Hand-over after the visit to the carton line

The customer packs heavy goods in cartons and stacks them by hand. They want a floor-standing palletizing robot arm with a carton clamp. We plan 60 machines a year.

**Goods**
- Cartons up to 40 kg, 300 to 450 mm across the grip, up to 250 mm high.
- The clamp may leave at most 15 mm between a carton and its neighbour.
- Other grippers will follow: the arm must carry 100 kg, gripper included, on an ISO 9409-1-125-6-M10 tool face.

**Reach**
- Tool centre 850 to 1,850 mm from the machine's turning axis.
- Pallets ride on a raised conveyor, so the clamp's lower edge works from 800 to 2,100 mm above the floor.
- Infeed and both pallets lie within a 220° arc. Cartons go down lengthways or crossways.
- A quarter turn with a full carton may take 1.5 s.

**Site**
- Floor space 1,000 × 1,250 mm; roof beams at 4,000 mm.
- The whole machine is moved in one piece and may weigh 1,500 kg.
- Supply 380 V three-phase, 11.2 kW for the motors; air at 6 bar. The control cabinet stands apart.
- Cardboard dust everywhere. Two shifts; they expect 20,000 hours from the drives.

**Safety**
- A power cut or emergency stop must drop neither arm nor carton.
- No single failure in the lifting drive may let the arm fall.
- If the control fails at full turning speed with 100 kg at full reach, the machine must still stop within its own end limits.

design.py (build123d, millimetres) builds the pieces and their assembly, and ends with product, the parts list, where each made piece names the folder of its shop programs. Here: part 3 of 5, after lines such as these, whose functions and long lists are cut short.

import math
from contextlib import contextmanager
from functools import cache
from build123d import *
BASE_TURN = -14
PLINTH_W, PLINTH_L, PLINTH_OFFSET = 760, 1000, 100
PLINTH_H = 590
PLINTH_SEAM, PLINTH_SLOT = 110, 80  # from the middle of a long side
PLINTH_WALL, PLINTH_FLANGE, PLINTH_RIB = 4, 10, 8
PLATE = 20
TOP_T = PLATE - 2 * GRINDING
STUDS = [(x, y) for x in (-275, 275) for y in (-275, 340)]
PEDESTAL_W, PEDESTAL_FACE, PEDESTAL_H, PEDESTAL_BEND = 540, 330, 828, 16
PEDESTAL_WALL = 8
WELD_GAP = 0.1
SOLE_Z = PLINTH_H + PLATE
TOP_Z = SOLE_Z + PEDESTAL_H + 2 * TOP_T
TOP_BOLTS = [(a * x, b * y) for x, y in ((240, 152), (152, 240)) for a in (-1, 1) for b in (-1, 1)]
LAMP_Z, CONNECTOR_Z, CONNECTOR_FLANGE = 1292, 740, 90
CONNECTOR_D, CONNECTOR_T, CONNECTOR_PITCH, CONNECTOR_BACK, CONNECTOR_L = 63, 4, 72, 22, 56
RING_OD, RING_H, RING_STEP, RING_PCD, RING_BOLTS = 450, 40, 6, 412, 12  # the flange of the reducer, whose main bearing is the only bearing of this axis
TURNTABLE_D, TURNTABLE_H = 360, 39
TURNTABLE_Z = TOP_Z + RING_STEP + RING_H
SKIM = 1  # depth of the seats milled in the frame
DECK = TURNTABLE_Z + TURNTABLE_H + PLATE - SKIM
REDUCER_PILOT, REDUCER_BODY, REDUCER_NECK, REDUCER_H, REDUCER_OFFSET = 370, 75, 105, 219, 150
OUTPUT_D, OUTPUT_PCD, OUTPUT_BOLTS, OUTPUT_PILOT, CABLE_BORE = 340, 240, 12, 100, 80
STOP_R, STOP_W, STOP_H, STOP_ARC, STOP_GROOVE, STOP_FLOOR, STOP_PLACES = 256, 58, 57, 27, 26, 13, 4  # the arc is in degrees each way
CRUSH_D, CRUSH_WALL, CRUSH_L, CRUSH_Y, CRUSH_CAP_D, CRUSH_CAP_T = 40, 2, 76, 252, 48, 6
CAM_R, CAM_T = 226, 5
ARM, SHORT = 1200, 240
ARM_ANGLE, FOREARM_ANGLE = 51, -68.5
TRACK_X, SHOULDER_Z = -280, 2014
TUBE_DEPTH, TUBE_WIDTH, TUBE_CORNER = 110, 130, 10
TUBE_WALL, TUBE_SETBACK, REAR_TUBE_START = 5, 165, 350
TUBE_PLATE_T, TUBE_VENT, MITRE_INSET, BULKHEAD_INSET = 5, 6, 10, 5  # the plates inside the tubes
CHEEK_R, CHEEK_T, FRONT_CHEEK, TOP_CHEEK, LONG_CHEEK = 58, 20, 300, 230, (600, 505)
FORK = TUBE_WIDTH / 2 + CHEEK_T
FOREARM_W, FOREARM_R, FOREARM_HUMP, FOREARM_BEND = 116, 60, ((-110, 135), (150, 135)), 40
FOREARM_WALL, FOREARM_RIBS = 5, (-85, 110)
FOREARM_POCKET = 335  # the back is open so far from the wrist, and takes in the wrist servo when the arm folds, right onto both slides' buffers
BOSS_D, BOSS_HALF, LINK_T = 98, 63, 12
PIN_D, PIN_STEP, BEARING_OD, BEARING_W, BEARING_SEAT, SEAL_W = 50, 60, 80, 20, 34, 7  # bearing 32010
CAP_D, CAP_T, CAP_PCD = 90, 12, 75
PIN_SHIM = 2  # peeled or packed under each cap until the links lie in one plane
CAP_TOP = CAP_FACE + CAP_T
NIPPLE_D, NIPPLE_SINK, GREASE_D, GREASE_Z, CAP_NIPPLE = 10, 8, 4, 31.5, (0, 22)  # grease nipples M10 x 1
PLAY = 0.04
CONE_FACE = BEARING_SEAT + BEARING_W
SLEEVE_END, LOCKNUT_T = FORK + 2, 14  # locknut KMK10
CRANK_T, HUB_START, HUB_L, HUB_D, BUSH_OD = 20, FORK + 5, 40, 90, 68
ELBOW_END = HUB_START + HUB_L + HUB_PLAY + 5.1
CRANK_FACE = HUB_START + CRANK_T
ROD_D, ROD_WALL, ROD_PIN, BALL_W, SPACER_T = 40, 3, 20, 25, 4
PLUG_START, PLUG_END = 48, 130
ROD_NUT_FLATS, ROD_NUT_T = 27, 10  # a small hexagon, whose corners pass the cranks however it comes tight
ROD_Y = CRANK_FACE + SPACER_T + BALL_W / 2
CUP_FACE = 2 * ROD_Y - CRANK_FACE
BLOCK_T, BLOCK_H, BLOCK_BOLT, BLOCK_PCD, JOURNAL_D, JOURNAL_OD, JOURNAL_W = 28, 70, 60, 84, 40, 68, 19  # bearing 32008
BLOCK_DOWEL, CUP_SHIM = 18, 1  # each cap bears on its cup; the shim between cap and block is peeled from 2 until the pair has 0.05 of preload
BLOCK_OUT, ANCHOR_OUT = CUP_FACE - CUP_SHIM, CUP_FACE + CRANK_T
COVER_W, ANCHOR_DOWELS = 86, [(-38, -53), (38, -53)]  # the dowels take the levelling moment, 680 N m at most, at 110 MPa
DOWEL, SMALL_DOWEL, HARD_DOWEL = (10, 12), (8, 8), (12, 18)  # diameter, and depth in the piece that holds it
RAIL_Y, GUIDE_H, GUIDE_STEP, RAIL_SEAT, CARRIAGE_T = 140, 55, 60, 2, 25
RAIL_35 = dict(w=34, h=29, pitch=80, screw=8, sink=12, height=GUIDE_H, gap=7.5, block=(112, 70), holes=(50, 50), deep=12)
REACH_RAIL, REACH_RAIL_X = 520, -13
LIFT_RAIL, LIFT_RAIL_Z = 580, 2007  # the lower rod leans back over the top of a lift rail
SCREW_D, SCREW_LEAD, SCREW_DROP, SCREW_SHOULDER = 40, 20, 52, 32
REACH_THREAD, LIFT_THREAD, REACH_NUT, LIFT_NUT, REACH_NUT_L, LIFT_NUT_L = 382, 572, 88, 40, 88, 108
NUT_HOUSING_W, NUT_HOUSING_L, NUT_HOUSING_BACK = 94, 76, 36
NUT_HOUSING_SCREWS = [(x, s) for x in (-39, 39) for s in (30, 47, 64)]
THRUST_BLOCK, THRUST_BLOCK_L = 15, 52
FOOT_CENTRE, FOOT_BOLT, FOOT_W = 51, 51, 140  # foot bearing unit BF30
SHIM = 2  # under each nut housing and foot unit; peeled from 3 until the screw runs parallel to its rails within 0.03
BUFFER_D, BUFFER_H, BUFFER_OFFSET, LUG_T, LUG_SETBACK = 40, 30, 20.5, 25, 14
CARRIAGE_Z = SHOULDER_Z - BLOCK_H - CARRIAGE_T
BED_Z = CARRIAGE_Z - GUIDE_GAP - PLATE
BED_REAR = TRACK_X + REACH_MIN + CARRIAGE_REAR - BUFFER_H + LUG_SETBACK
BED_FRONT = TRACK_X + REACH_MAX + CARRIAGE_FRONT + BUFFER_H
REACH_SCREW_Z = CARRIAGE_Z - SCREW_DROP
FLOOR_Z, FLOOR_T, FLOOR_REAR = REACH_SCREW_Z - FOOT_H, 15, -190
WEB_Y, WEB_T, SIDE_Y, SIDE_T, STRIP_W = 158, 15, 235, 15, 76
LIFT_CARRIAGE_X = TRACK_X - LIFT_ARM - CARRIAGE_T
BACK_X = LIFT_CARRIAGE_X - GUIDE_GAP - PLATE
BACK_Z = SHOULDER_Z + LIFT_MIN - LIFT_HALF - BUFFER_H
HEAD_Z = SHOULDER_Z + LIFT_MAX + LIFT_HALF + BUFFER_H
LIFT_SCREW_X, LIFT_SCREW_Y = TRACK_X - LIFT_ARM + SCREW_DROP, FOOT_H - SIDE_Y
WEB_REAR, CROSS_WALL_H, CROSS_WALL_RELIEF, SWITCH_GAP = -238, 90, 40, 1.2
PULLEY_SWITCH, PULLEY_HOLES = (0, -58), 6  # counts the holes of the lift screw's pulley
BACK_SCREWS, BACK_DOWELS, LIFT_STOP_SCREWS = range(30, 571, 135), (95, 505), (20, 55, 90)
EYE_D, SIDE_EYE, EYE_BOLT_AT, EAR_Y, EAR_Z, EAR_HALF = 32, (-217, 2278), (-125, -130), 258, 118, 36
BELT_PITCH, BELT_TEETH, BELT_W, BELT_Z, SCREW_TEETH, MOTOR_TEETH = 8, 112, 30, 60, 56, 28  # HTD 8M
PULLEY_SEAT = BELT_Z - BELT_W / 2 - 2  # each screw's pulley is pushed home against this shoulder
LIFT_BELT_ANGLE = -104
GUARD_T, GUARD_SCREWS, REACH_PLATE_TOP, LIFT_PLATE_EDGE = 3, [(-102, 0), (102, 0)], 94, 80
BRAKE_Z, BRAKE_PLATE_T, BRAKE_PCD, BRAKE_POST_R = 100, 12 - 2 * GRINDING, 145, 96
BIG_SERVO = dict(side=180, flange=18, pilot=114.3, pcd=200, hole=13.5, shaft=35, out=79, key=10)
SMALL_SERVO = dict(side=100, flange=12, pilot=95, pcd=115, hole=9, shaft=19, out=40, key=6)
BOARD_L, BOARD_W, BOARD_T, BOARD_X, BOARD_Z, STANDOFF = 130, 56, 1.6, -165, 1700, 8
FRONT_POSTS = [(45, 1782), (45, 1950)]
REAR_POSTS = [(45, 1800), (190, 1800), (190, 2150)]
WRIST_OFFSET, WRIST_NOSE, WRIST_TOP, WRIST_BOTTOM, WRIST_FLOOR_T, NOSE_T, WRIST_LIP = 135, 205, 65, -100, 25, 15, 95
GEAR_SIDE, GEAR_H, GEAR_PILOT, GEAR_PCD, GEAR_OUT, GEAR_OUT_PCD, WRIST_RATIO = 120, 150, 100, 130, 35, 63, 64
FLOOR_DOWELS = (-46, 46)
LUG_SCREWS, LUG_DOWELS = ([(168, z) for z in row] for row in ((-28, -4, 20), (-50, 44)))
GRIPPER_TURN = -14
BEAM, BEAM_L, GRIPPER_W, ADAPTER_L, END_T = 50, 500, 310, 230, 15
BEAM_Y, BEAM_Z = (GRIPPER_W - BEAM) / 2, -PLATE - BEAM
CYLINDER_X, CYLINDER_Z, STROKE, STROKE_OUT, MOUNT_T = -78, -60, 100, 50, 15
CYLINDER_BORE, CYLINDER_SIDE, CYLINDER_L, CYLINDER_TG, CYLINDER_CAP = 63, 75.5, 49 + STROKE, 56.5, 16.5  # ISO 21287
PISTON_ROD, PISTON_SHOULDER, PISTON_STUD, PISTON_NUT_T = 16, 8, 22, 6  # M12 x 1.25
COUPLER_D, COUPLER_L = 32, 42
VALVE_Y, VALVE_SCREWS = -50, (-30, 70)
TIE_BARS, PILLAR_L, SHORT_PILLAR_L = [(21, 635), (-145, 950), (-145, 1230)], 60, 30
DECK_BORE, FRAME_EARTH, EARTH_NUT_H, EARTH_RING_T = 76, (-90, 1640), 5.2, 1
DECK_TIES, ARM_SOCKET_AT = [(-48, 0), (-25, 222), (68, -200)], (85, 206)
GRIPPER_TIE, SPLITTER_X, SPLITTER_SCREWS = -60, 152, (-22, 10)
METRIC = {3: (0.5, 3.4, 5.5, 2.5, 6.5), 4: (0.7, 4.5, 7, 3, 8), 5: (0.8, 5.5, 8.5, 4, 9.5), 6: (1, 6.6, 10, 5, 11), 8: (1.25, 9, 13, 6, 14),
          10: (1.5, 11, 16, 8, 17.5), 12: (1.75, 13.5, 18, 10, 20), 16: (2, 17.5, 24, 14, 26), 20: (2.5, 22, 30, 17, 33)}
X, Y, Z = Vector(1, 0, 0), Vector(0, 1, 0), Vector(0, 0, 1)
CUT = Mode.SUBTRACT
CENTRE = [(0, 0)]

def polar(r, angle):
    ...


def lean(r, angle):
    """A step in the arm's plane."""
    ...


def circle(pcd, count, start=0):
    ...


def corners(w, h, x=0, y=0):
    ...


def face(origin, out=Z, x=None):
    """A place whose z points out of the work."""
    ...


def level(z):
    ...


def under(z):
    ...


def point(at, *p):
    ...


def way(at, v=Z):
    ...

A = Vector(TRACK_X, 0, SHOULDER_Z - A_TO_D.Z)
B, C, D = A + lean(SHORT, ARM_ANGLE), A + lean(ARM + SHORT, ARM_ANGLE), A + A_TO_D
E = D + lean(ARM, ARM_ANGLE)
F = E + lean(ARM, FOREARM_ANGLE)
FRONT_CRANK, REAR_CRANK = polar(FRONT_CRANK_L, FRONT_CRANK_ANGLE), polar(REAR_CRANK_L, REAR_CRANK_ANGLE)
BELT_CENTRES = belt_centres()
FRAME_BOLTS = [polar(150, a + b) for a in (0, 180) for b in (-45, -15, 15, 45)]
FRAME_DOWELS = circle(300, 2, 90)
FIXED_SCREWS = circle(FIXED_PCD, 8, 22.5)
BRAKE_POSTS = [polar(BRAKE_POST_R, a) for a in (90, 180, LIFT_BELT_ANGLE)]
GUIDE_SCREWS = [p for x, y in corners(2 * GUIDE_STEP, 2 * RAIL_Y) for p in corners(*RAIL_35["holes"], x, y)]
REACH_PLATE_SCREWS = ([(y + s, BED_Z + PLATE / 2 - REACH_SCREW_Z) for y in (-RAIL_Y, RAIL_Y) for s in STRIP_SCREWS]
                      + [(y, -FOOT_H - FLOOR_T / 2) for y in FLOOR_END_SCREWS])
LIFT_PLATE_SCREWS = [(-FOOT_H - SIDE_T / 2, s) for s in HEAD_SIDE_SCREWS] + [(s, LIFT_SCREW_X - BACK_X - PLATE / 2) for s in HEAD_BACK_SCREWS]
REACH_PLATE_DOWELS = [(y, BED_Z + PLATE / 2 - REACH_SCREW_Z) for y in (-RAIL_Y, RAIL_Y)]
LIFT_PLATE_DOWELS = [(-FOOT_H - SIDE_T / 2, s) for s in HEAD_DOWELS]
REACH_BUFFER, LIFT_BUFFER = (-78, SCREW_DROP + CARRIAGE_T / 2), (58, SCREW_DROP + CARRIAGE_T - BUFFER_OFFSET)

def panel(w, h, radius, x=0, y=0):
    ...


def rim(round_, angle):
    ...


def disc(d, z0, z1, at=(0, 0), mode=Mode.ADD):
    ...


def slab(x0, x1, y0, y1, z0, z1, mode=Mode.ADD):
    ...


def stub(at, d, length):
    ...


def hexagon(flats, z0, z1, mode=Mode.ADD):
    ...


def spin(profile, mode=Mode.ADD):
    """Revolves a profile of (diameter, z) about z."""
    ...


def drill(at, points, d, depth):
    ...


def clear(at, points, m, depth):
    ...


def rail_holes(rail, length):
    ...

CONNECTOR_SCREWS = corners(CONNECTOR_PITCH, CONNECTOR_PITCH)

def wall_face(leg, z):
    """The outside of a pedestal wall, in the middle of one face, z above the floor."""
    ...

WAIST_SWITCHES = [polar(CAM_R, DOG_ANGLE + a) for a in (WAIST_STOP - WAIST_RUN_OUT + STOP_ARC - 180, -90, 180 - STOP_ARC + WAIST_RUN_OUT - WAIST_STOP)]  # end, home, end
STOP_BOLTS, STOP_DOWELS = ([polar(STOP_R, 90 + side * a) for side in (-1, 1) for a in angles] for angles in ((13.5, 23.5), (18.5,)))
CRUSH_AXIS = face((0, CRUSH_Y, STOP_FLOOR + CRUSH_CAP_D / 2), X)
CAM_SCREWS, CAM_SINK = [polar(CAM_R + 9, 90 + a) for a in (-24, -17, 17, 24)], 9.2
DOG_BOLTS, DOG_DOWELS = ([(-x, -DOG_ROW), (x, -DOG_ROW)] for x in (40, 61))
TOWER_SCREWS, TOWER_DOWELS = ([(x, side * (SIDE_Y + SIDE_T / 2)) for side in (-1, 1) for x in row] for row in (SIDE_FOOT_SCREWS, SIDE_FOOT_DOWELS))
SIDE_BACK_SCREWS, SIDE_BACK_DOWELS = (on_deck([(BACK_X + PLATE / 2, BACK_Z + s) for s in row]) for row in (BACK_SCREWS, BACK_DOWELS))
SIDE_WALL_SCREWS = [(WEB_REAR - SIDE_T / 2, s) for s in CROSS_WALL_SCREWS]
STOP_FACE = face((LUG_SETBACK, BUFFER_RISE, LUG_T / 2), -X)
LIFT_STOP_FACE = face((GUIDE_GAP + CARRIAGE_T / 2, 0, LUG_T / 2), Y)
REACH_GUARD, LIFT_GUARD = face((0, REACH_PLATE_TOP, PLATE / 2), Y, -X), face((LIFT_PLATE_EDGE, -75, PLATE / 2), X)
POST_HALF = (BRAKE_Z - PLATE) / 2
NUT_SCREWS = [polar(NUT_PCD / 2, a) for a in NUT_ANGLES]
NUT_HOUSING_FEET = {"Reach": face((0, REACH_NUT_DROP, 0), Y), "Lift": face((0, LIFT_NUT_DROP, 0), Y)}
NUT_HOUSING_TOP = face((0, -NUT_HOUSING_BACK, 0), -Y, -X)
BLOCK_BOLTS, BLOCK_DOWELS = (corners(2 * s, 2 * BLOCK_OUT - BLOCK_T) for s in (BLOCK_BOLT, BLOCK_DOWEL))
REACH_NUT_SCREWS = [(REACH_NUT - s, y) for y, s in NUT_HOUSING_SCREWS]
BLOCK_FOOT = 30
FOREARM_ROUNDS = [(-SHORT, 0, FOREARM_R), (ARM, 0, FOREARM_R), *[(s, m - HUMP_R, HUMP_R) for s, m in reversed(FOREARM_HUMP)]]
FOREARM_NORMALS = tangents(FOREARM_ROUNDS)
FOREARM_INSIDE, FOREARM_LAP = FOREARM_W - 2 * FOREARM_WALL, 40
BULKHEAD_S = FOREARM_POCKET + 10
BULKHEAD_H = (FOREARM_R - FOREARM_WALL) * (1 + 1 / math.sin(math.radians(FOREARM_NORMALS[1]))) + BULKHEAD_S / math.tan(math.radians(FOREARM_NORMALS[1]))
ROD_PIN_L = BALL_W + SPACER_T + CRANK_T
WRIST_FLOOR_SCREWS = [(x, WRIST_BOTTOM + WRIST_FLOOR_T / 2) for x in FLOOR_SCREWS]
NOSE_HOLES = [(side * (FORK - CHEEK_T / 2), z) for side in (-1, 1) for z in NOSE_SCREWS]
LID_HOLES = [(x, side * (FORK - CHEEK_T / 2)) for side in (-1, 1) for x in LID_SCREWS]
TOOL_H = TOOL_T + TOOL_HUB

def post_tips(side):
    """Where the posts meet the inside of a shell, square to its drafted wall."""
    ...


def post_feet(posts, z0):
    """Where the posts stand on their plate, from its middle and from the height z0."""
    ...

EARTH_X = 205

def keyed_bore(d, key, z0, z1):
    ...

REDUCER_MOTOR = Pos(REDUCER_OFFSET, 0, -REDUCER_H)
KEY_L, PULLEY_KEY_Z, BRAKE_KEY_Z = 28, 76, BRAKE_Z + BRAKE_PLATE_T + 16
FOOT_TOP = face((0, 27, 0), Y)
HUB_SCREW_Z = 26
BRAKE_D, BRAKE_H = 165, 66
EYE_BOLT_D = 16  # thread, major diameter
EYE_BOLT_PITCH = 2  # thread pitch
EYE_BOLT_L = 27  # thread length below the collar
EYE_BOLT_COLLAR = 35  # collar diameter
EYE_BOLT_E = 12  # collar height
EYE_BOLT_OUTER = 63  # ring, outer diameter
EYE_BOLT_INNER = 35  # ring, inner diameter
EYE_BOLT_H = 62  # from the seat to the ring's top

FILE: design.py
def make_eye_bolt_bolt():
    wire = (EYE_BOLT_OUTER - EYE_BOLT_INNER) / 2
    middle = EYE_BOLT_H - EYE_BOLT_OUTER / 2
    with BuildPart() as bolt:
        Cylinder(EYE_BOLT_D / 2, EYE_BOLT_L, align=(Align.CENTER, Align.CENTER, Align.MAX))
        chamfer(bolt.faces().sort_by(Axis.Z)[0].edges(), EYE_BOLT_PITCH * 0.6)
        # the collar rises as a cone into the ring
        Cylinder(EYE_BOLT_COLLAR / 2, 0.45 * EYE_BOLT_E, align=(Align.CENTER, Align.CENTER, Align.MIN))
        with Locations((0, 0, 0.45 * EYE_BOLT_E)):
            Cone(0.49 * EYE_BOLT_COLLAR, 0.28 * wire, 0.55 * EYE_BOLT_E, align=(Align.CENTER, Align.CENTER, Align.MIN))
        with Locations(Location((0, 0, middle), (90, 0, 0))):
            Torus(EYE_BOLT_OUTER / 2 - wire / 2, wire / 2)
    return bolt.part


def make_buffer():
    with BuildPart() as part:
        spin([(0, -10), (8, -10), (8, 0), (BUFFER_D, 0), (BUFFER_D, 4), (BUFFER_D - 3, BUFFER_H), (0, BUFFER_H)])
    return part.part


GEAR_INPUT, WRIST_SERVO_L = 73, 189


def make_wrist_reducer_case():
    with BuildPart() as part:
        extrude(panel(GEAR_SIDE, GEAR_SIDE, 14), 30)
        disc(GEAR_SIDE - 4, 30, GEAR_H - 40)
        extrude(level(GEAR_H) * panel(SMALL_SERVO["side"], SMALL_SERVO["side"], 8), -40)
        disc(GEAR_PILOT - PLAY, 2 - GEAR_OUT, 0)
        disc(82.1, -GEAR_OUT, GEAR_H - GEAR_INPUT, mode=CUT)
        disc(100.1, 34.95, 50.05, mode=CUT)
        disc(40.1, GEAR_H - GEAR_INPUT, GEAR_H, mode=CUT)
        disc(56.1, GEAR_H - 63.05, GEAR_H - 47.95, mode=CUT)
        disc(SMALL_SERVO["pilot"], GEAR_H - 4, GEAR_H, mode=CUT)
        drill(under(0), circle(GEAR_PCD, 4, 45), 8, 18)
        drill(level(GEAR_H), circle(SMALL_SERVO["pcd"], 4, 45), 8, 18)
    return part.part


def make_wrist_reducer_output():
    with BuildPart() as part:
        spin([(0, 5 - GEAR_OUT), (40, 5 - GEAR_OUT), (40, -GEAR_OUT), (82, -GEAR_OUT), (82, 35), (100, 35), (100, 50), (82, 50), (82, GEAR_H - GEAR_INPUT - 0.5), (0, GEAR_H - GEAR_INPUT - 0.5)])
        drill(under(-GEAR_OUT), circle(GEAR_OUT_PCD, 6), 8, 16)
    return part.part


def make_wrist_reducer_input():
    with BuildPart() as part:
        disc(40, 6, GEAR_INPUT)
        disc(56, 48, 63)
        keyed_bore(SMALL_SERVO["shaft"], SMALL_SERVO["key"], 0, 42)
    return part.part


CYLINDER_PORTS = (-CYLINDER_CAP / 2, CYLINDER_CAP / 2 - CYLINDER_L)

REED_SOCKETS = [face((13, CYLINDER_SIDE / 2 + 6, z), X) for z in (-62, -86)]
FITTING_X = -CYLINDER_SIDE / 2 - 18


def make_cylinder_body():
    """With its push-in fittings (-x) and reed switches (+y)."""
    with BuildPart() as part:
        extrude(panel(CYLINDER_SIDE - 3, CYLINDER_SIDE - 3, 10), -CYLINDER_L)
        for z in (0, CYLINDER_CAP - CYLINDER_L):
            extrude(level(z) * panel(CYLINDER_SIDE, CYLINDER_SIDE, 6), -CYLINDER_CAP)
        for z in CYLINDER_PORTS:
            stub(face((FITTING_X, 0, z), X), 14, 19)
        for at in REED_SOCKETS:
            slab(-5, 5, CYLINDER_SIDE / 2 - 2, at.position.Y + 5, at.position.Z - 11, at.position.Z + 11)
            stub(at * level(-8), 8, 8)
        disc(CYLINDER_BORE, CYLINDER_CAP - CYLINDER_L, -CYLINDER_CAP, mode=CUT)
        disc(PISTON_ROD + 0.1, -CYLINDER_CAP, 0, mode=CUT)
        drill(level(0), corners(CYLINDER_TG, CYLINDER_TG), 8, 16)
    return part.part


def make_cylinder_rod():
    back, front, tip = CYLINDER_CAP - CYLINDER_L, -CYLINDER_CAP - STROKE, PISTON_SHOULDER + PISTON_STUD
    with BuildPart() as part:
        spin([(0, back), (CYLINDER_BORE - 0.1, back), (CYLINDER_BORE - 0.1, front), (PISTON_ROD, front), (PISTON_ROD, PISTON_SHOULDER), (12, PISTON_SHOULDER), (12, tip), (0, tip)])
    return part.part


def make_floating_joint():  # its socket slides and tilts in its case, so that only the rails guide the jaw; drawn as one
    with BuildPart() as part:
        hexagon(19, 0, COUPLER_L / 2)
        spin([(0, COUPLER_L / 2), (COUPLER_D - 4, COUPLER_L / 2), (COUPLER_D, COUPLER_L / 2 + 2), (COUPLER_D, COUPLER_L), (12, COUPLER_L), (12, COUPLER_L + PISTON_STUD), (0, COUPLER_L + PISTON_STUD)])
        disc(12, 0, PISTON_STUD - 3, mode=CUT)
    return part.part


VALVE_T, VALVE_INLET, VALVE_PORTS, VALVE_TOP = 28, -10, (30, 55), 42
COIL_SOCKET = face((-103, 0, 21), -X)


def make_valve():
    """5/3 valve with both coils at one end, check valves, regulator and push-in fittings; z points away from the end plate, y up."""
    with BuildPart() as part:
        extrude(panel(130, 40, 3, 20), VALVE_T)
        slab(-95, -45, -14, 14, 10, VALVE_T + 4)
        stub(COIL_SOCKET * level(-8), 8, 8)
        slab(85, 135, -22, 22, 10, 46)
        stub(face((110, 22, 28), Y), 16, 36)
        for x in (VALVE_INLET, *VALVE_PORTS):
            stub(face((x, 20, VALVE_T / 2), Y), 15, VALVE_TOP - 20)
        clear(level(VALVE_T), [(x, 0) for x in VALVE_SCREWS], 5, VALVE_T)
    return part.part


def make_regulator_knob():
    with BuildPart() as part:
        spin([(0, 0), (26, 0), (26, 30), (40, 32), (40, 60), (34, 64), (0, 64)])
    return part.part


SWITCH_L = 55


def make_proximity_switch():
    with BuildPart() as part:
        spin([(0, 0), (12, 0), (12, 45), (10, 45), (10, SWITCH_L), (0, SWITCH_L)])
    return part.part


LAMP_L = 45


def make_lamp():
    with BuildPart() as part:
        spin([(0, -LAMP_L), (20, -LAMP_L), (20, -22), (22, -22), (22, 0), (30, 0), (30, 14), (0, 14)])
        fillet(part.edges().sort_by(Axis.Z)[-1], 8)
    return part.part


def make_base_socket():
    with BuildPart() as part:
        extrude(panel(CONNECTOR_FLANGE, CONNECTOR_FLANGE, 9), CONNECTOR_T)
        disc(CONNECTOR_D, -CONNECTOR_BACK, CONNECTOR_T + 18)
        clear(level(CONNECTOR_T), CONNECTOR_SCREWS, 6, CONNECTOR_T)
    return part.part


def make_base_plug():
    """Coupling nut and back shell, which takes the conduit."""
    with BuildPart() as part:
        spin([(0, CONNECTOR_T + 18), (CONNECTOR_D, CONNECTOR_T + 18), (CONNECTOR_D, CONNECTOR_T + 3), (74, CONNECTOR_T + 3), (74, 30), (68, 32), (68, CONNECTOR_L - 6), (62, CONNECTOR_L), (0, CONNECTOR_L)])
    return part.part


ARM_SOCKET_SCREWS, ARM_SOCKET_FOOT = [(-32, 0), (32, 0)], 5
ARM_SOCKET_MOUTH, ARM_SOCKET_GLAND = face((-22, 0, 53), -X, Z), face((0, -34, 62), -Y)


def make_arm_socket():
    with BuildPart() as part:
        extrude(panel(80, 44, 5), ARM_SOCKET_FOOT)
        extrude(panel(44, 44, 3), 94)
        stub(ARM_SOCKET_GLAND * level(-12), 30, 12)
        clear(level(ARM_SOCKET_FOOT), ARM_SOCKET_SCREWS, 6, ARM_SOCKET_FOOT)
    return part.part


SPLITTER_H = 20
SPLITTER_SOCKET, SPLITTER_LEADS = face((30, 0, 11), X), [face((0, side * 15, 11), side * Y) for side in (1, -1)]


def make_tool_socket():
    with BuildPart() as part:
        extrude(panel(50, 30, 4, -5), SPLITTER_H)
        stub(SPLITTER_SOCKET * level(-10), 12, 10)
        clear(level(SPLITTER_H), [(s, 0) for s in SPLITTER_SCREWS], 5, SPLITTER_H)
    return part.part


def make_cup_shim():
    with BuildPart() as part:
        extrude(panel(COVER_W, COVER_W, 14), CUP_SHIM)
        disc(JOURNAL_OD + 0.5, 0, CUP_SHIM, mode=CUT)
        clear(level(CUP_SHIM), circle(BLOCK_PCD, 4, 45), 8, CUP_SHIM)
    return part.part


def make_nut_shim():
    with BuildPart() as part:
        slab(-NUT_HOUSING_W / 2, NUT_HOUSING_W / 2, 1, NUT_HOUSING_L - 1, 0, SHIM)
        drill(level(SHIM), NUT_HOUSING_SCREWS, 10, SHIM)
    return part.part


def make_pin_shim():
    with BuildPart() as part:
        spin([(PIN_STEP + 1, 0), (CAP_D, 0), (CAP_D, PIN_SHIM), (PIN_STEP + 1, PIN_SHIM)])
        clear(level(PIN_SHIM), circle(CAP_PCD, 4, 45), 6, PIN_SHIM)
    return part.part


def make_cable_bush():
    with BuildPart() as part:
        spin([(DECK_BORE - 4, 0), (DECK_BORE - 1, 0), (DECK_BORE + 0.6, 2), (DECK_BORE + 0.6, PLATE), (DECK_BORE + 4, PLATE), (DECK_BORE + 4, PLATE + 2), (DECK_BORE - 2, PLATE + 2),
              (DECK_BORE - 6, PLATE - 2), (DECK_BORE - 6, 2)])
    return part.part


def pillar(m, flats, length, stud):
    """Hexagon standoff, male and female."""
    with BuildPart() as part:
        hexagon(flats, 0, length)
        disc(m, -stud, 0)
        disc(m, length - stud, length, mode=CUT)
    return part.part


def cap_screw(m, length):
    _, _, head, key, _ = METRIC[m]
    with BuildPart() as part:
        spin([(0, -length), (m - 1.2, -length), (m, 0.6 - length), (m, 0), (head, 0), (head, 0.9 * m), (head - 0.2 * m, m), (0, m)])
        hexagon(key, 0.45 * m, m, CUT)
    return part.part


def make_button_screw():
    with BuildPart() as part:
        spin([(0, -16), (4.8, -16), (6, -15.4), (6, 0), (10.5, 0), (10.5, 0.5), (9.5, 1.4), (7.6, 2.5), (5.2, 3.3), (0, 3.3)])
        hexagon(4, 1.3, 3.3, CUT)
    return part.part


def make_countersunk_screw():
    with BuildPart() as part:
        spin([(0, -12), (3.2, -12), (4, -11.6), (4, -2.48), (8.96, 0), (0, 0)])
        hexagon(2.5, -1.76, 0, CUT)
    return part.part


def make_set_screw():
    with BuildPart() as part:
        spin([(0, -8), (6.8, -8), (8, -7.4), (8, 0), (0, 0)])
        hexagon(4, -3.1, 0, CUT)
    return part.part


def nut(m, flats, height):
    with BuildPart() as part:
        spin([(m, 0), (flats, 0), (1.16 * flats, 0.06 * flats), (1.16 * flats, height - 0.06 * flats), (flats, height), (m, height)])
        hexagon(flats, 0, height, Mode.INTERSECT)
    return part.part


def round_pin(d, z0, z1):
    with BuildPart() as part:
        disc(d, z0, z1)
        chamfer(part.edges().filter_by(GeomType.CIRCLE), 0.6)
    return part.part


# ---- Assembly: each copy's place, body, joins and step
places, bodies, joins, order = {}, {"base": []}, [], []
benches = [order]


def xyz(v):
    return [round(c, 4) for c in v]


def copy(piece, at, body):
    places.setdefault(piece, []).append(at)
    name = f"{piece}-{len(places[piece])}"
    bodies.setdefault(body, []).append(name)
    return name


def step(names, source=None, travel=0):
    """source: the side that it comes from, or its moves from its place outward."""
    route = {"path": [xyz(move) for move in source]} if isinstance(source, list) else {"from": xyz(source), "travel": travel} if travel else {}
    benches[-1].append({"put": names, **route})


def put(piece, at, body, source=None, travel=0, **joined):
    """One copy in a step of its own; weld=[...], press=[...] or glue=[...] name what it is joined to."""
    name = copy(piece, at, body)
    step([name], source, travel)
    joins.extend([name, other, kind] for kind, others in joined.items() for other in others)
    return name


def put_unit(parts, source=None, travel=0):
    names = [copy(*part) for part in parts]
    step(names, source, travel)
    return names


def put_each(piece, at, points, body, travel, then=None):
    return put_unit([(piece, at * Pos(*p), body) for p in points], way(at) if then is None else [way(at) * travel, *then], travel)


def screws(m, length, at, points, body, sunk=False, then=None):
    return put_each(f"Screw M{m}x{length}", at * level(-(m + 1) * sunk), points, body, length + (m + 1) * sunk + 2, then)


def dowels(piece, at, points, body, *hosts):
    """Pressed into the face at: into one host, or each into its own."""
    depth = {"Dowel": DOWEL, "Small dowel": SMALL_DOWEL, "Hard dowel": HARD_DOWEL}[piece][1]
    names = put_each(piece, at * level(-depth), points, body, depth + 2)
    joins.extend([name, hosts[k % len(hosts)], "press"] for k, name in enumerate(names))


@contextmanager
def group(name, source=None, travel=0):
    benches.append([])
    yield
    steps = benches.pop()
    benches[-1].append({"group": name, "steps": steps})
    step(["@" + name], source, travel)


def link(origin, angle):
    return face(origin, -Y, lean(1, angle))


FLIP = Rot(180, 0, 0)
BASE = Rot(0, 0, BASE_TURN)
FRONT_WALL = BASE * Rot(0, 0, -45) * face((WELD_GAP / 2, -(PEDESTAL_W + PEDESTAL_FACE) / math.sqrt(8), SOLE_Z + PEDESTAL_H), Y)
REAR_WALL = Rot(0, 0, 180) * FRONT_WALL
EARTH = BASE * face((EARTH_X, *TIE_BARS[1]), Y)
CONNECTOR = FRONT_WALL * wall_face(1, CONNECTOR_Z)
REDUCER = BASE * level(TOP_Z) * Rot(0, 0, 90)
WAIST_SERVO = REDUCER * REDUCER_MOTOR
REACH_DRIVE = face((BED_FRONT, 0, REACH_SCREW_Z), X)
LIFT_DRIVE = face((LIFT_SCREW_X, LIFT_SCREW_Y, HEAD_Z), Z, Y)
REACH_SERVO, LIFT_SERVO = REACH_DRIVE * Pos(BELT_CENTRES, 0), LIFT_DRIVE * Pos(*polar(BELT_CENTRES, LIFT_BELT_ANGLE))
BRAKE = LIFT_DRIVE * level(BRAKE_Z + BRAKE_PLATE_T)
BACK = face((BACK_X, 0, BACK_Z), X)
ARM_SOCKET = Pos(*ARM_SOCKET_AT, DECK)
DRIVE_SIDE = face((0, -SIDE_Y - SIDE_T, 0), -Y)
TURRET_EARTH = DRIVE_SIDE * Pos(*FRAME_EARTH)
BOARD = face((BOARD_X, -SIDE_Y - SIDE_T - STANDOFF, BOARD_Z), -Y)
FRONT_ARM, REAR_ARM, SHORT_LINK, FOREARM = link(D, ARM_ANGLE), link(A, ARM_ANGLE), link(B, FOREARM_ANGLE), link(E, FOREARM_ANGLE)
SHOULDER, ELBOW, WRIST = link(D, 0), link(E, 0), link(F, 0)
FAR_SHOULDER = SHOULDER * Rot(0, 180, 0)
LOWER_ROD = link(point(SHOULDER, *REAR_CRANK, -ROD_Y), ARM_ANGLE)
UPPER_ROD = link(point(ELBOW, *FRONT_CRANK, -ROD_Y), FOREARM_ANGLE)
GEAR = Pos(F + Vector(WRIST_OFFSET, 0, WRIST_BOTTOM + WRIST_FLOOR_T))
WRIST_SERVO = GEAR * face((0, 0, GEAR_H), -Z, -Y)
NOSE = face(F + X * WRIST_NOSE, X)
TOOL = GEAR * level(-GEAR_OUT - TOOL_H) * Rot(0, 0, GRIPPER_TURN)
CLAMP = TOOL * Rot(0, 0, 180)
CYLINDER = CLAMP * face((CYLINDER_X, 0, CYLINDER_Z), X)
SPLITTER = TOOL * Pos(SPLITTER_X, -BEAM_Y, -PLATE)
VALVE = TOOL * face((BEAM_L / 2 + END_T, VALVE_Y, BEAM_Z + BEAM / 2), X)


def switches(at, points, body, reach, then=None):
    """Proximity switches, screwed in until their faces lie reach below the face at, and locked."""
    put_each("Proximity switch", at * level(-reach), points, body, reach + 2, then)
    put_each("Switch nut", at, points, body, SWITCH_L - reach + 2, then)


def standing_switches(at, points, body, proud):
    """Proximity switches that look away from the face at, and are locked on it."""
    put_unit([("Proximity switch", at * Pos(*p) * under(proud), body) for p in points], way(at), SWITCH_L)
    put_each("Switch nut", at, points, body, proud + 2)


def shell_posts(first, count, out):
    for side in (-1, 1):
        for (y, _), tip in list(zip(FRONT_POSTS + REAR_POSTS, post_tips(side)))[first:first + count]:
            put("Shell post" if y == FRONT_POSTS[0][0] else "Upper shell post", tip, "turret", out, 20)


def build_base():
    middle = BASE * Pos(0, PLINTH_OFFSET)
    flange = put("Plinth flange", middle, "base")
    ribs = [put("Plinth rib", BASE * face((0, y, PLINTH_FLANGE), -Y), "base", Z, 50, weld=[flange]) for y in (-232, 302)]
    walls = []
    for turn, rib in zip((180, 0), ribs):
        side = middle * Rot(0, 0, turn)
        walls.append(put("Plinth wall", side * face((PLINTH_W / 2, WELD_GAP / 2 - PLINTH_SEAM, PLINTH_H - PLATE), -X), "base", Z, PLINTH_H, weld=[flange, rib, *walls]))
    put("Plinth top", BASE * level(PLINTH_H - PLATE), "base", Z, 50, weld=walls + ribs)
    put_each("Stud", BASE * level(PLINTH_H - PLATE + 90), STUDS, "base", 25)
    with group("pedestal", Z, 100):
        sole = put("Sole plate", BASE * level(PLINTH_H), "base")
        front = put("Pedestal front", FRONT_WALL, "base", Z, 50, weld=[sole])
        bars = [put("Tie bar", BASE * face((0, y, z), -Y), "base", Z, PEDESTAL_H, weld=[front]) for y, z in TIE_BARS]
        rear = put("Pedestal rear", REAR_WALL, "base", Z, PEDESTAL_H + 10, weld=[sole, front, *bars])
        put("Pedestal flange", BASE * level(SOLE_Z + PEDESTAL_H), "base", Z, 50, weld=[front, rear])
    put_each("Washer M20", BASE * level(SOLE_Z), STUDS, "base", 55)
    put_each("Nut M20", BASE * level(SOLE_Z + 3), STUDS, "base", 55)
    for leg in (1, 3):
        at = FRONT_WALL * wall_face(leg, LAMP_Z)
        put_each("Lamp", at, CENTRE, "base", 50)
        put_each("Lamp nut", at * under(-PEDESTAL_WALL), CENTRE, "base", 45)
    put_each("Base socket", CONNECTOR, CENTRE, "base", 30)
    screws(6, 12, CONNECTOR * level(CONNECTOR_T), CONNECTOR_SCREWS, "base")
    put_each("Base plug", CONNECTOR, CENTRE, "base", 30)


def earth_stud(at, thickness, body, screw_way, nut_way):
    stud = screws(6, thickness + 15, at * under(-thickness), CENTRE, body, then=screw_way)[0]
    put_each("Earth nut", at, CENTRE, body, 100, nut_way)
    return stud


def build_waist():
    top = BASE * level(TOP_Z)
    with group("waist drive", Z, 520):
        put("Top plate", top * level(-TOP_T), "base")
        put_unit([("Waist reducer case", REDUCER, "base"), ("Waist reducer output", level(TOP_Z), "turret"), ("Waist reducer input", WAIST_SERVO, "waist rotor")],
                 [Z * (REDUCER_BODY + 5), way(REDUCER, X) * -79, Z * REDUCER_H])  # the gear housing goes through the seat off centre
        screws(16, 60, top * level(RING_H), circle(RING_PCD, RING_BOLTS, 15), "base")
        put_unit([("Servo case", WAIST_SERVO, "base"), ("Servo rotor", WAIST_SERVO, "waist rotor")], -Z, 90)
        screws(12, 35, WAIST_SERVO * under(-BIG_SERVO["flange"]), circle(BIG_SERVO["pcd"], 4, 45), "base")
        dowels("Hard dowel", top, STOP_DOWELS, "base", "Top plate-1")
        with group("stop with tube and cam", Z, 70):
            put("Waist stop", top, "base")
            with group("tube with caps", Z, 50):
                put("Crush tube", top * CRUSH_AXIS, "base")
                for side in (top * CRUSH_AXIS, top * CRUSH_AXIS * FLIP):
                    put("Crush cap", side * level(-CRUSH_L / 2), "base", -way(side), 10)
            screws(5, 50, top * Pos(CRUSH_AXIS.position) * level(CRUSH_D / 2), CENTRE, "base")
            put("Waist cam", top * level(STOP_H), "base", Z, 10)
            put_each("Cam screw", top * level(STOP_H + CAM_T - 0.1), CAM_SCREWS, "base", 14)
        screws(12, 30, top * level(STOP_FLOOR), STOP_BOLTS, "base")
    screws(16, 40, top, TOP_BOLTS, "base")
    table = level(TURNTABLE_Z + TURNTABLE_H)
    turntable = put("Turntable", level(TURNTABLE_Z), "turret", Z, 30)
    screws(16, 50, table, circle(OUTPUT_PCD, OUTPUT_BOLTS), "turret", sunk=True)
    dowels("Dowel", table, FRAME_DOWELS, "turret", turntable)


def tower_face(side, y, points):
    """A face of the tower y from its middle, and points of a side plate on it."""
    return face((0, side * y, DECK), side * Y), [(x, -side * z) for x, z in points]


def build_tower():
    back = put("Back plate", BACK, "turret")
    stop = face((BACK_X + PLATE, LUG_T / 2, BACK_Z), -Y)
    put("Lift stop", stop, "turret", X, 20)
    screws(12, 35, BACK * under(0), [(0, -s) for s in LIFT_STOP_SCREWS], "turret")
    put_each("Buffer", stop * LIFT_STOP_FACE, CENTRE, "turret", 12)
    shell_posts(len(FRONT_POSTS), len(REAR_POSTS), -X)
    screws(8, 35, BACK * level(PLATE), post_feet(REAR_POSTS, BACK_Z), "turret")
    sides = []
    for piece, side, y in (("Drive side", -1, -SIDE_Y), ("Open side", 1, SIDE_Y + SIDE_T)):
        dowels("Small dowel", *tower_face(side, SIDE_Y, SIDE_BACK_DOWELS), "turret", back)
        sides.append(put(piece, face((0, y, DECK), -Y), "turret", side * Y, 20))
        screws(8, 30, *tower_face(side, SIDE_Y + SIDE_T, SIDE_BACK_SCREWS), "turret")
    dowels("Small dowel", under(DECK - SKIM), TOWER_DOWELS, "turret", *reversed(sides))


def build_frame():
    with group("frame", Z, 80):
        platform = put("Platform", level(DECK - PLATE), "turret")
        webs = [put("Bed web", face((0, y, DECK), -Y), "turret", Z, 50, weld=[platform]) for y in (-WEB_Y, WEB_Y + WEB_T)]
        put("Bed floor", level(FLOOR_Z - FLOOR_T), "turret", Z, 60, weld=webs)
        strips = [put("Bed strip", Pos(0, y, BED_Z), "turret", Z, 50, weld=[web]) for y, web in zip((-RAIL_Y, RAIL_Y), webs)]
        put("Cross wall", face((WEB_REAR - SIDE_T, 0, DECK), X), "turret", -X, 50, weld=[platform, *webs])
        lug = face((BED_REAR, RAIL_Y - LUG_T / 2, BED_Z), Y, -X)
        put("Stop lug", lug, "turret", -X, 80, weld=[strips[1]])
        dowels("Small dowel", REACH_DRIVE, REACH_PLATE_DOWELS, "turret", *strips)
        with group("tower", Z, 450):
            build_tower()
        screws(8, 25, under(DECK - PLATE), TOWER_SCREWS, "turret", sunk=True)
        for side in (-1, 1):
            screws(8, 30, *tower_face(side, SIDE_Y + SIDE_T, SIDE_WALL_SCREWS), "turret")
        dowels("Small dowel", LIFT_DRIVE, LIFT_PLATE_DOWELS, "turret", "Drive side-1")
        standing_switches(under(DECK - PLATE), [(x, -y) for x, y in WAIST_SWITCHES], "turret", DECK - PLATE - TOP_Z - STOP_H - CAM_T - SWITCH_GAP)
        dowels("Hard dowel", under(DECK - PLATE), [(x, -y) for x, y in DOG_DOWELS], "turret", platform)
        put("Waist dog", level(DECK - PLATE), "turret", -Z, 20)
        screws(12, 35, level(DECK), DOG_BOLTS, "turret")
        put("Arm socket", ARM_SOCKET, "turret", Z, 20)
        screws(6, 12, ARM_SOCKET * level(ARM_SOCKET_FOOT), ARM_SOCKET_SCREWS, "turret")
    screws(16, 50, level(DECK), FRAME_BOLTS, "turret")
    seat_x, seat_z = BACK_X + PLATE - RAIL_SEAT, BED_Z + PLATE - RAIL_SEAT
    for y in (-RAIL_Y, RAIL_Y):
        for axis, at, length, middle in (("Lift", face((seat_x, y, LIFT_RAIL_Z), X, Z), LIFT_RAIL, A.Z - LIFT_RAIL_Z),
                                         ("Reach", Pos(REACH_RAIL_X, y, seat_z), REACH_RAIL, D.X - REACH_RAIL_X)):
            put(axis + " rail", at, "turret", way(at), 20)
            screws(8, 30, at * level(RAIL_35["h"] - RAIL_35["sink"]), [(s, 0) for s in rail_holes(RAIL_35, length)], "turret", then=[way(at) * 20, Z * 600])
            put_unit([("Guide block", at * Pos(middle + s, 0) * Rot(0, 0, 180 * (way(at, Y).Y * y < 0)), axis.lower() + " carriage") for s in (-GUIDE_STEP, GUIDE_STEP)],
                     way(at, X), length)  # grease nipples outward
    put_each("Buffer", lug * STOP_FACE, CENTRE, "turret", 12, [Z * 650])


def pivot_bearings(boss, at, body, pin_body):
    """Two taper roller bearings back to back in a boss, each behind a lip seal. The lips point outward, and let spent grease out."""
    for side in (at, at * FLIP):
        cup, _ = put_unit([("Pivot bearing cup", side * level(BEARING_SEAT), body), ("Pivot bearing cone", side * level(BEARING_SEAT), pin_body)], way(side), 35)
        joins.append([cup, boss, "press"])
        put("Pivot seal", side * under(BOSS_HALF), body, way(side), 12, press=[boss])


def pivot_pin(at, body, piece="Pivot pin"):
    with group(f"{piece.lower()} {len(places.get(piece, [])) + 1} with shim", way(at), 290):
        put(piece, at, body)
        put("Pin shim", at * level(FORK), body, -way(at), 250)
        if piece != "Shoulder pin":  # that one is fed through the shoulder cap
            put_each("Grease nipple", at * level(CAP_TOP - NIPPLE_SINK), CENTRE, body, NIPPLE_SINK + 8)
    screws(6, 20, at * level(CAP_TOP), circle(CAP_PCD, 4, 45), body, sunk=True)


def pivot_nut(at, body, sleeve="Pivot sleeve", end=SLEEVE_END, then=None):
    put_each(sleeve, at * under(-CONE_FACE), CENTRE, body, end - CONE_FACE + 16, then)
    put_each("Pivot locknut", at * under(-end), CENTRE, body, 16, then)


def screw_drive(axis, at, angle, thread, nut_z, foot_turn, servo, plate_screws, buffer, guard):
    """Ball screw, bearing units, servo and belt of one slide; at lies on the screw's axis, inside the motor plate."""
    name, turned = axis.lower(), at * Rot(0, 0, angle)
    screw, rotor, carriage = name + " screw", name + " rotor", name + " carriage"
    foot = at * level(-SCREW_SHOULDER - thread - 8) * Rot(0, 0, foot_turn)
    behind = [Z * -16, X * -300] if axis == "Lift" else None  # under the back plate
    put_each("Foot shim", foot * face((0, -FOOT_CENTRE - SHIM, 0), Y), CENTRE, "turret", 5 if behind else 120, behind)
    _, foot_ring = put_unit([("Foot unit housing", foot, "turret"), ("Foot unit ring", foot * level(-8), screw)], [way(foot, Y) * 5, *behind] if behind else Z, 120)
    screws(12, 80, foot * FOOT_TOP, [(-FOOT_BOLT, 0), (FOOT_BOLT, 0)], "turret", sunk=True, then=behind and [way(foot, Y) * 12, *behind])
    motor, shaft = at * Pos(*polar(BELT_CENTRES, angle)), turned * Pos(BELT_CENTRES, 0)
    with group(name + " drive", way(at), thread + 120):
        put(axis + " motor plate", at, "turret")
        if axis == "Reach":
            shell_posts(0, len(FRONT_POSTS), X)
            screws(8, 35, at * under(0), [(y, -z) for y, z in post_feet(FRONT_POSTS, REACH_SCREW_Z)], "turret")
        else:
            standing_switches(at * level(PLATE), [PULLEY_SWITCH], "turret", PULLEY_SEAT - SWITCH_GAP - PLATE)
        put_each("Buffer", at * Pos(*buffer) * FLIP, CENTRE, "turret", 12)
        put_unit([("Fixed unit housing", at, "turret"), ("Fixed unit rings", at, screw)], -way(at), 40)
        screws(8, 40, at * under(-SCREW_SHOULDER), FIXED_SCREWS, "turret", sunk=True)
        with group(name + " screw and nut", -way(at), 190):
            spindle, _ = put_unit([(axis + " ball screw", turned, screw), (axis + " ball nut", at * level(nut_z), carriage)])
            put(axis + " nut housing", at * level(nut_z), carriage, -way(at), thread)
            screws(8, 25, at * level(nut_z + 14), NUT_SCREWS, carriage)
            put_each("Nut shim", at * level(nut_z) * NUT_HOUSING_FEET[axis], CENTRE, carriage, 10)
        joins.append([foot_ring, spindle, "press"])  # a push fit, kept on by the unit's circlip
        put_each("Screw locknut", at * level(32), CENTRE, screw, 120)
        put("Key", turned * Pos(8.5, 0, PULLEY_KEY_Z), screw, way(turned, X), 10)
        put_unit([(servo + " case", motor, "turret"), (servo + " rotor", shaft, rotor)], -way(at), 90)
        bolts = circle(BIG_SERVO["pcd"], 4, 45)
        screws(12, 55, motor * under(-BIG_SERVO["flange"]), bolts, "turret")
        put_each("Washer M12", motor * level(PLATE), bolts, "turret", 20)
        put_each("Nut M12", motor * level(PLATE + 2.5), bolts, "turret", 20)
        for piece, hub, body, bore, side in (("Screw pulley", turned, screw, 25, 1), ("Motor pulley", shaft, rotor, BIG_SERVO["shaft"], -1)):
            put_each(piece, hub * level(BELT_Z), CENTRE, body, 110)
            put_each("Set screw", hub * face((bore / 2 + 11, 0, BELT_Z + side * HUB_SCREW_Z), X), CENTRE, body, 12)
    screws(8, 35, at * level(PLATE), plate_screws, "turret")
    # The belt is endless: it is slipped over the pulleys with the servo slid in, then tensioned
    order.append({"put": [copy("Belt", turned * level(BELT_Z), "turret")], "in_place": "wound"})
    put_each(axis + " belt guard", at * guard, CENTRE, "turret", 20, [Z * 300])
    screws(6, 12, at * guard * level(GUARD_T), GUARD_SCREWS, "turret", then=[Z * 300])


def build_carriages():
    body, at = "lift carriage", face((LIFT_CARRIAGE_X, 0, A.Z), X)
    with group("lift slide", [X * 5, Z * 400]):
        plate = put("Lift carriage", at, body)
        put("Thrust block", at * Pos(LIFT_SCREW_Y - (NUT_HOUSING_W - THRUST_BLOCK_L) / 2, LIFT_NUT - NUT_HOUSING_L - THRUST_BLOCK / 2, CARRIAGE_T + THRUST_BLOCK / 2), body, X, 20, weld=[plate])
        lugs = [put("Lift lug", link(A, 0) * level(z), body, X, 20, weld=[plate]) for z in (-52, 52 - LINK_T)]
        pivot_bearings(put("Bearing boss", REAR_ARM, body, -Y, 130, weld=lugs), REAR_ARM, body, "rear arm")
    screws(8, 25, at * level(CARRIAGE_T), [(y, x) for x, y in GUIDE_SCREWS], body, sunk=True)
    screw_drive("Reach", REACH_DRIVE, 0, REACH_THREAD, D.X + REACH_NUT - BED_FRONT, 0, "Servo", REACH_PLATE_SCREWS, REACH_BUFFER, REACH_GUARD)
    body, at = "reach carriage", Pos(D.X, 0, CARRIAGE_Z)
    put("Reach carriage", at, body, Z, 90)
    screws(8, 25, at * level(CARRIAGE_T), GUIDE_SCREWS, body, sunk=True)
    screws(8, 25, at * level(CARRIAGE_T), REACH_NUT_SCREWS, body, sunk=True)
    dowels("Dowel", at * level(CARRIAGE_T), BLOCK_DOWELS, body, "Reach carriage-1")


def weld_bulkhead(at, s, tube, body):
    put("Tube bulkhead", at * face((s + BULKHEAD_INSET, 0, 0), X), body, way(at, -X), 210, weld=[tube])


def box_fork(at, cheek_length, tube, body):
    """Makes a closed box of the tube between a fork's cheeks; at lies on the pivot, x toward the tube."""
    weld_bulkhead(at, cheek_length, tube, body)
    put("Mitre plate", at * face((TUBE_SETBACK + MITRE_INSET, 0, 0), Y - X, X + Y) * level(-TUBE_PLATE_T / 2), body, way(at, -X), 130, weld=[tube])


def weld_cheeks(piece, at, tube, body):
    for z, out in ((TUBE_WIDTH / 2, -Y), (-FORK, Y)):
        put(piece, at * level(z), body, out, 20, weld=[tube])

def build_upper_arms():
    body, along = "front arm", lean(1, ARM_ANGLE)
    with group("front arm on its blocks", [Z * 14, X * 135, along * 400]):
        tube = put("Front tube", FRONT_ARM, body)
        for at in (FRONT_ARM, link(E, ARM_ANGLE + 180)):
            box_fork(at, FRONT_CHEEK, tube, body)
            weld_cheeks("Front cheek", at, tube, body)
        with group("short link with bearings", lean(-1, FOREARM_ANGLE), 160):
            plates = [copy("Link plate", SHORT_LINK * level(z), "short link") for z in (-52, 52 - LINK_T)]
            step(plates)
            ends = [(SHORT_LINK, "rear arm"), (SHORT_LINK * Pos(SHORT, 0), body)]
            bosses = [put("Bearing boss", at, "short link", -Y, 130, weld=plates) for at, _ in ends]
            for boss, (at, pin_body) in zip(bosses, ends):
                pivot_bearings(boss, at, "short link", pin_body)
        pivot_pin(FRONT_ARM, body, "Shoulder pin")
        pivot_nut(FRONT_ARM, body)
        # The near seal's lip points inward and sends the grease on through the pin; the far one's lets it out.
        for name, side, seal in (("near", SHOULDER, under(SEAL_W - BLOCK_T)), ("far", FAR_SHOULDER, level(-BLOCK_T))):
            outer = side * level(BLOCK_OUT)
            with group(name + " shoulder block", way(side), 40):
                block = put("Shoulder block", outer * level(-BLOCK_T), "reach carriage")
                put("Shoulder seal", outer * seal, "reach carriage", way(side), 35, press=[block])
            cup, cone = put_unit([("Shoulder bearing cup", side * under(CUP_FACE), "reach carriage"), ("Shoulder bearing cone", side * under(CUP_FACE), body)], way(side), 25)
            joins.extend([[cup, block, "press"], [cone, "Shoulder pin-1", "press"]])
            put_each("Cup shim", outer, CENTRE, "reach carriage", 5)
        dowels("Hard dowel", outer, ANCHOR_DOWELS, "reach carriage", block)
        put("Shoulder cap", FAR_SHOULDER * level(-ANCHOR_OUT), "reach carriage", -Y, 20)
        screws(8, 35, SHOULDER * level(ANCHOR_OUT), circle(BLOCK_PCD, 4, 45), "reach carriage")
        put_each("Grease nipple", SHOULDER * level(ANCHOR_OUT), [CAP_NIPPLE], "reach carriage", 8)
    screws(12, 50, Pos(D.X, 0, SHOULDER_Z - BLOCK_H + BLOCK_FOOT), BLOCK_BOLTS, "reach carriage", then=[Z * 100, X * 500])
    body = "rear arm"
    with group("rear arm weldment", along, 400):
        tube = put("Rear tube", REAR_ARM, body)
        weld_bulkhead(REAR_ARM, REAR_TUBE_START, tube, body)
        weld_cheeks("Long cheek", REAR_ARM, tube, body)
        box_fork(link(C, ARM_ANGLE + 180), TOP_CHEEK, tube, body)
        weld_cheeks("Top cheek", link(C, ARM_ANGLE + 180), tube, body)
    for at, then in ((REAR_ARM * FLIP, [Z * 90, X * 700]), (link(B, ARM_ANGLE) * FLIP, None)):
        pivot_pin(at, body)
        pivot_nut(at, body, then=then)


def build_lift_drive():
    screw_drive("Lift", LIFT_DRIVE, LIFT_BELT_ANGLE, LIFT_THREAD, A.Z + LIFT_NUT - HEAD_Z, -90, "Lift servo", LIFT_PLATE_SCREWS, LIFT_BUFFER, LIFT_GUARD)
    screws(8, 100, LIFT_DRIVE * level(A.Z + LIFT_NUT - HEAD_Z) * NUT_HOUSING_TOP, NUT_HOUSING_SCREWS, "lift carriage", then=[Y * 55, X * 600])
    turned = Rot(0, 0, LIFT_BELT_ANGLE)
    put_each("Brake post", LIFT_DRIVE * level(PLATE + POST_HALF), BRAKE_POSTS, "turret", 80)
    put("Brake plate", LIFT_DRIVE * level(BRAKE_Z), "turret", Z, 60)
    screws(8, 110, BRAKE, BRAKE_POSTS, "turret")
    put("Key", LIFT_DRIVE * turned * Pos(8.5, 0, BRAKE_KEY_Z), "lift screw", way(LIFT_DRIVE * turned, X), 10)
    put_unit([("Brake body", BRAKE, "turret"), ("Brake disc", BRAKE * turned, "lift screw")], Z, 50)
    screws(8, 75, BRAKE * level(BRAKE_H), circle(BRAKE_PCD, 3, 35), "turret")
    put("Eye bolt", LIFT_DRIVE * face((*EYE_BOLT_AT, PLATE), Z, Y), "turret", Z, EYE_BOLT_L + 2)


def build_forearm():
    body, half = "forearm", FOREARM_INSIDE / 2
    ends = [(FOREARM * Pos(-SHORT, 0), "rear arm"), (FOREARM, "front arm"), (FOREARM * Pos(ARM, 0), "wrist")]
    with group("forearm with bearings", lean(1, ARM_ANGLE), 200):
        far = put("Forearm side", FOREARM * level(-FOREARM_W / 2), body)
        ribs = [put("Forearm rib", FOREARM * face((s, (FOREARM_HUMP[0][1] - FOREARM_R) / 2, 0), X), body, -Y, 20, weld=[far]) for s in FOREARM_RIBS]
        ribs.append(put("Forearm bulkhead", FOREARM * face((ARM - BULKHEAD_S, BULKHEAD_H / 2 + FOREARM_WALL - FOREARM_R, 0), -X), body, -Y, 20, weld=[far]))
        strips = []
        for k, (piece, start) in enumerate((("Forearm belly", FOREARM_LAP), ("Forearm back", FOREARM_POCKET))):
            normal = FOREARM_NORMALS[k]
            at = face(rim(FOREARM_ROUNDS[k], normal) + Z * half, polar(-1, normal), Vector(polar(1, normal + 90)))
            strips.append(put(piece, FOREARM * at * Pos(start, 0), body, -Y, FOREARM_W, weld=[far, *ribs, *strips]))
        near = put("Forearm side", FOREARM * level(half), body, -Y, 20, weld=[*strips, ribs[-1]])
        bosses = [put("Bearing boss", at, body, -Y, 130, weld=[far, near]) for at, _ in ends]
        for boss, (at, pin_body) in zip(bosses, ends):
            pivot_bearings(boss, at, body, pin_body)
    pivot_pin(link(C, ARM_ANGLE), "rear arm")
    pivot_nut(link(C, ARM_ANGLE), "rear arm")
    pivot_pin(link(E, ARM_ANGLE), "front arm", "Elbow pin")
    with group("triangle with bush", Y, 80):
        plate = put("Triangle", ELBOW * level(-CRANK_FACE), "triangle")
        hub = put("Triangle hub", ELBOW * under(-HUB_START), "triangle", Y, 20, weld=[plate])
        put("Elbow bush", ELBOW * under(-HUB_START), "triangle", -Y, 50, press=[hub])
    pivot_nut(link(E, ARM_ANGLE), "front arm", "Elbow sleeve", ELBOW_END)


def build_wrist():
    body = "wrist"
    with group("wrist unit", lean(1, -20), 160):
        floor = put("Wrist floor", GEAR * level(-WRIST_FLOOR_T), body)
        for side in (-1, 1):
            dowels("Small dowel", GEAR * face((0, side * TUBE_WIDTH / 2, -WRIST_FLOOR_T / 2), side * Y), [(s, 0) for s in FLOOR_DOWELS], body, floor)
        put_unit([("Wrist reducer case", GEAR, body), ("Wrist reducer output", GEAR * Rot(0, 0, GRIPPER_TURN), "gripper"), ("Wrist reducer input", WRIST_SERVO, "wrist rotor")], Z, 40)
        screws(8, 30, GEAR * under(-WRIST_FLOOR_T), circle(GEAR_PCD, 4, 45), body, sunk=True)
        put("Wrist near side", WRIST * level(TUBE_WIDTH / 2), body, -Y, 20)
        screws(8, 30, WRIST * level(FORK), WRIST_FLOOR_SCREWS, body)
        put("Wrist far side", WRIST * level(-FORK), body, Y, 20)
        screws(8, 30, WRIST * under(-FORK), [(x, -z) for x, z in WRIST_FLOOR_SCREWS], body)
        put("Wrist nose", NOSE, body, X, 20)
        screws(8, 30, NOSE * level(NOSE_T), NOSE_HOLES, body)
        put("Wrist lid", Pos(F) * level(WRIST_TOP), body, Z, 60)
        screws(8, 25, Pos(F) * level(WRIST_TOP + PLATE), LID_HOLES, body, sunk=True)
        dowels("Dowel", WRIST * under(-FORK), [(x, -z) for x, z in LUG_DOWELS], body, "Wrist far side-1")
        put("Wrist lug", WRIST * level(-CRANK_FACE), body, Y, 20)
        screws(10, 40, WRIST * under(-CRANK_FACE), [(x, -z) for x, z in LUG_SCREWS], body)
        put_unit([("Wrist servo case", WRIST_SERVO, body), ("Wrist servo rotor", WRIST_SERVO, "wrist rotor")], Z, 50)
        screws(8, 25, WRIST_SERVO * under(-SMALL_SERVO["flange"]), circle(SMALL_SERVO["pcd"], 4, 45), body)
    pivot_pin(WRIST, body)
    pivot_nut(WRIST, body)


def build_rod(body, at, pin_bodies):
    ends = list(zip((at, at * Pos(ARM, 0) * Rot(0, 0, 180)), pin_bodies))
    anchored = pin_bodies[0] == "reach carriage"  # the lower rod comes with its anchor pinned on
    for end, owner in ends[anchored:]:
        put_each("Rod spacer", end * under(BALL_W / 2 + SPACER_T), CENTRE, owner, 10)
    with group(body + " with its ends", [Y * 20, Y * 20 + Z * 15, X * 80, Y * 200]):
        tube = put("Rod tube", at * face((PLUG_END, 0, 0), X), body)
        for end, _ in ends:
            put("Rod plug", end * face((PLUG_START, 0, 0), X), body, way(end, -X), 30, weld=[tube])
        for end, owner in ends:
            with group(f"{body} end on {owner}", way(end, -X), 35):
                put_unit([("Rod end", end, body), ("Rod end ball", end, owner)])
                put_each("Rod nut", end * face((PLUG_START - ROD_NUT_T, 0, 0), X), CENTRE, body, 42)
        if anchored:
            put("Rod spacer", at * level(-BALL_W / 2 - SPACER_T), "reach carriage", Y, 10)
            put("Rod anchor", SHOULDER * level(-ANCHOR_OUT), "reach carriage", Y, 20)
            put_each("Rod pin", at * level(BALL_W / 2), CENTRE, "reach carriage", ROD_PIN_L + 2)
    if anchored:
        screws(8, 35, FAR_SHOULDER * level(ANCHOR_OUT), circle(BLOCK_PCD, 4, 45), "reach carriage")
        put_each("Grease nipple", FAR_SHOULDER * level(ANCHOR_OUT), [CAP_NIPPLE], "reach carriage", 8)
    for end, owner in ends[anchored:]:
        put_each("Rod pin", end * under(-BALL_W / 2), CENTRE, owner, ROD_PIN_L + 2)
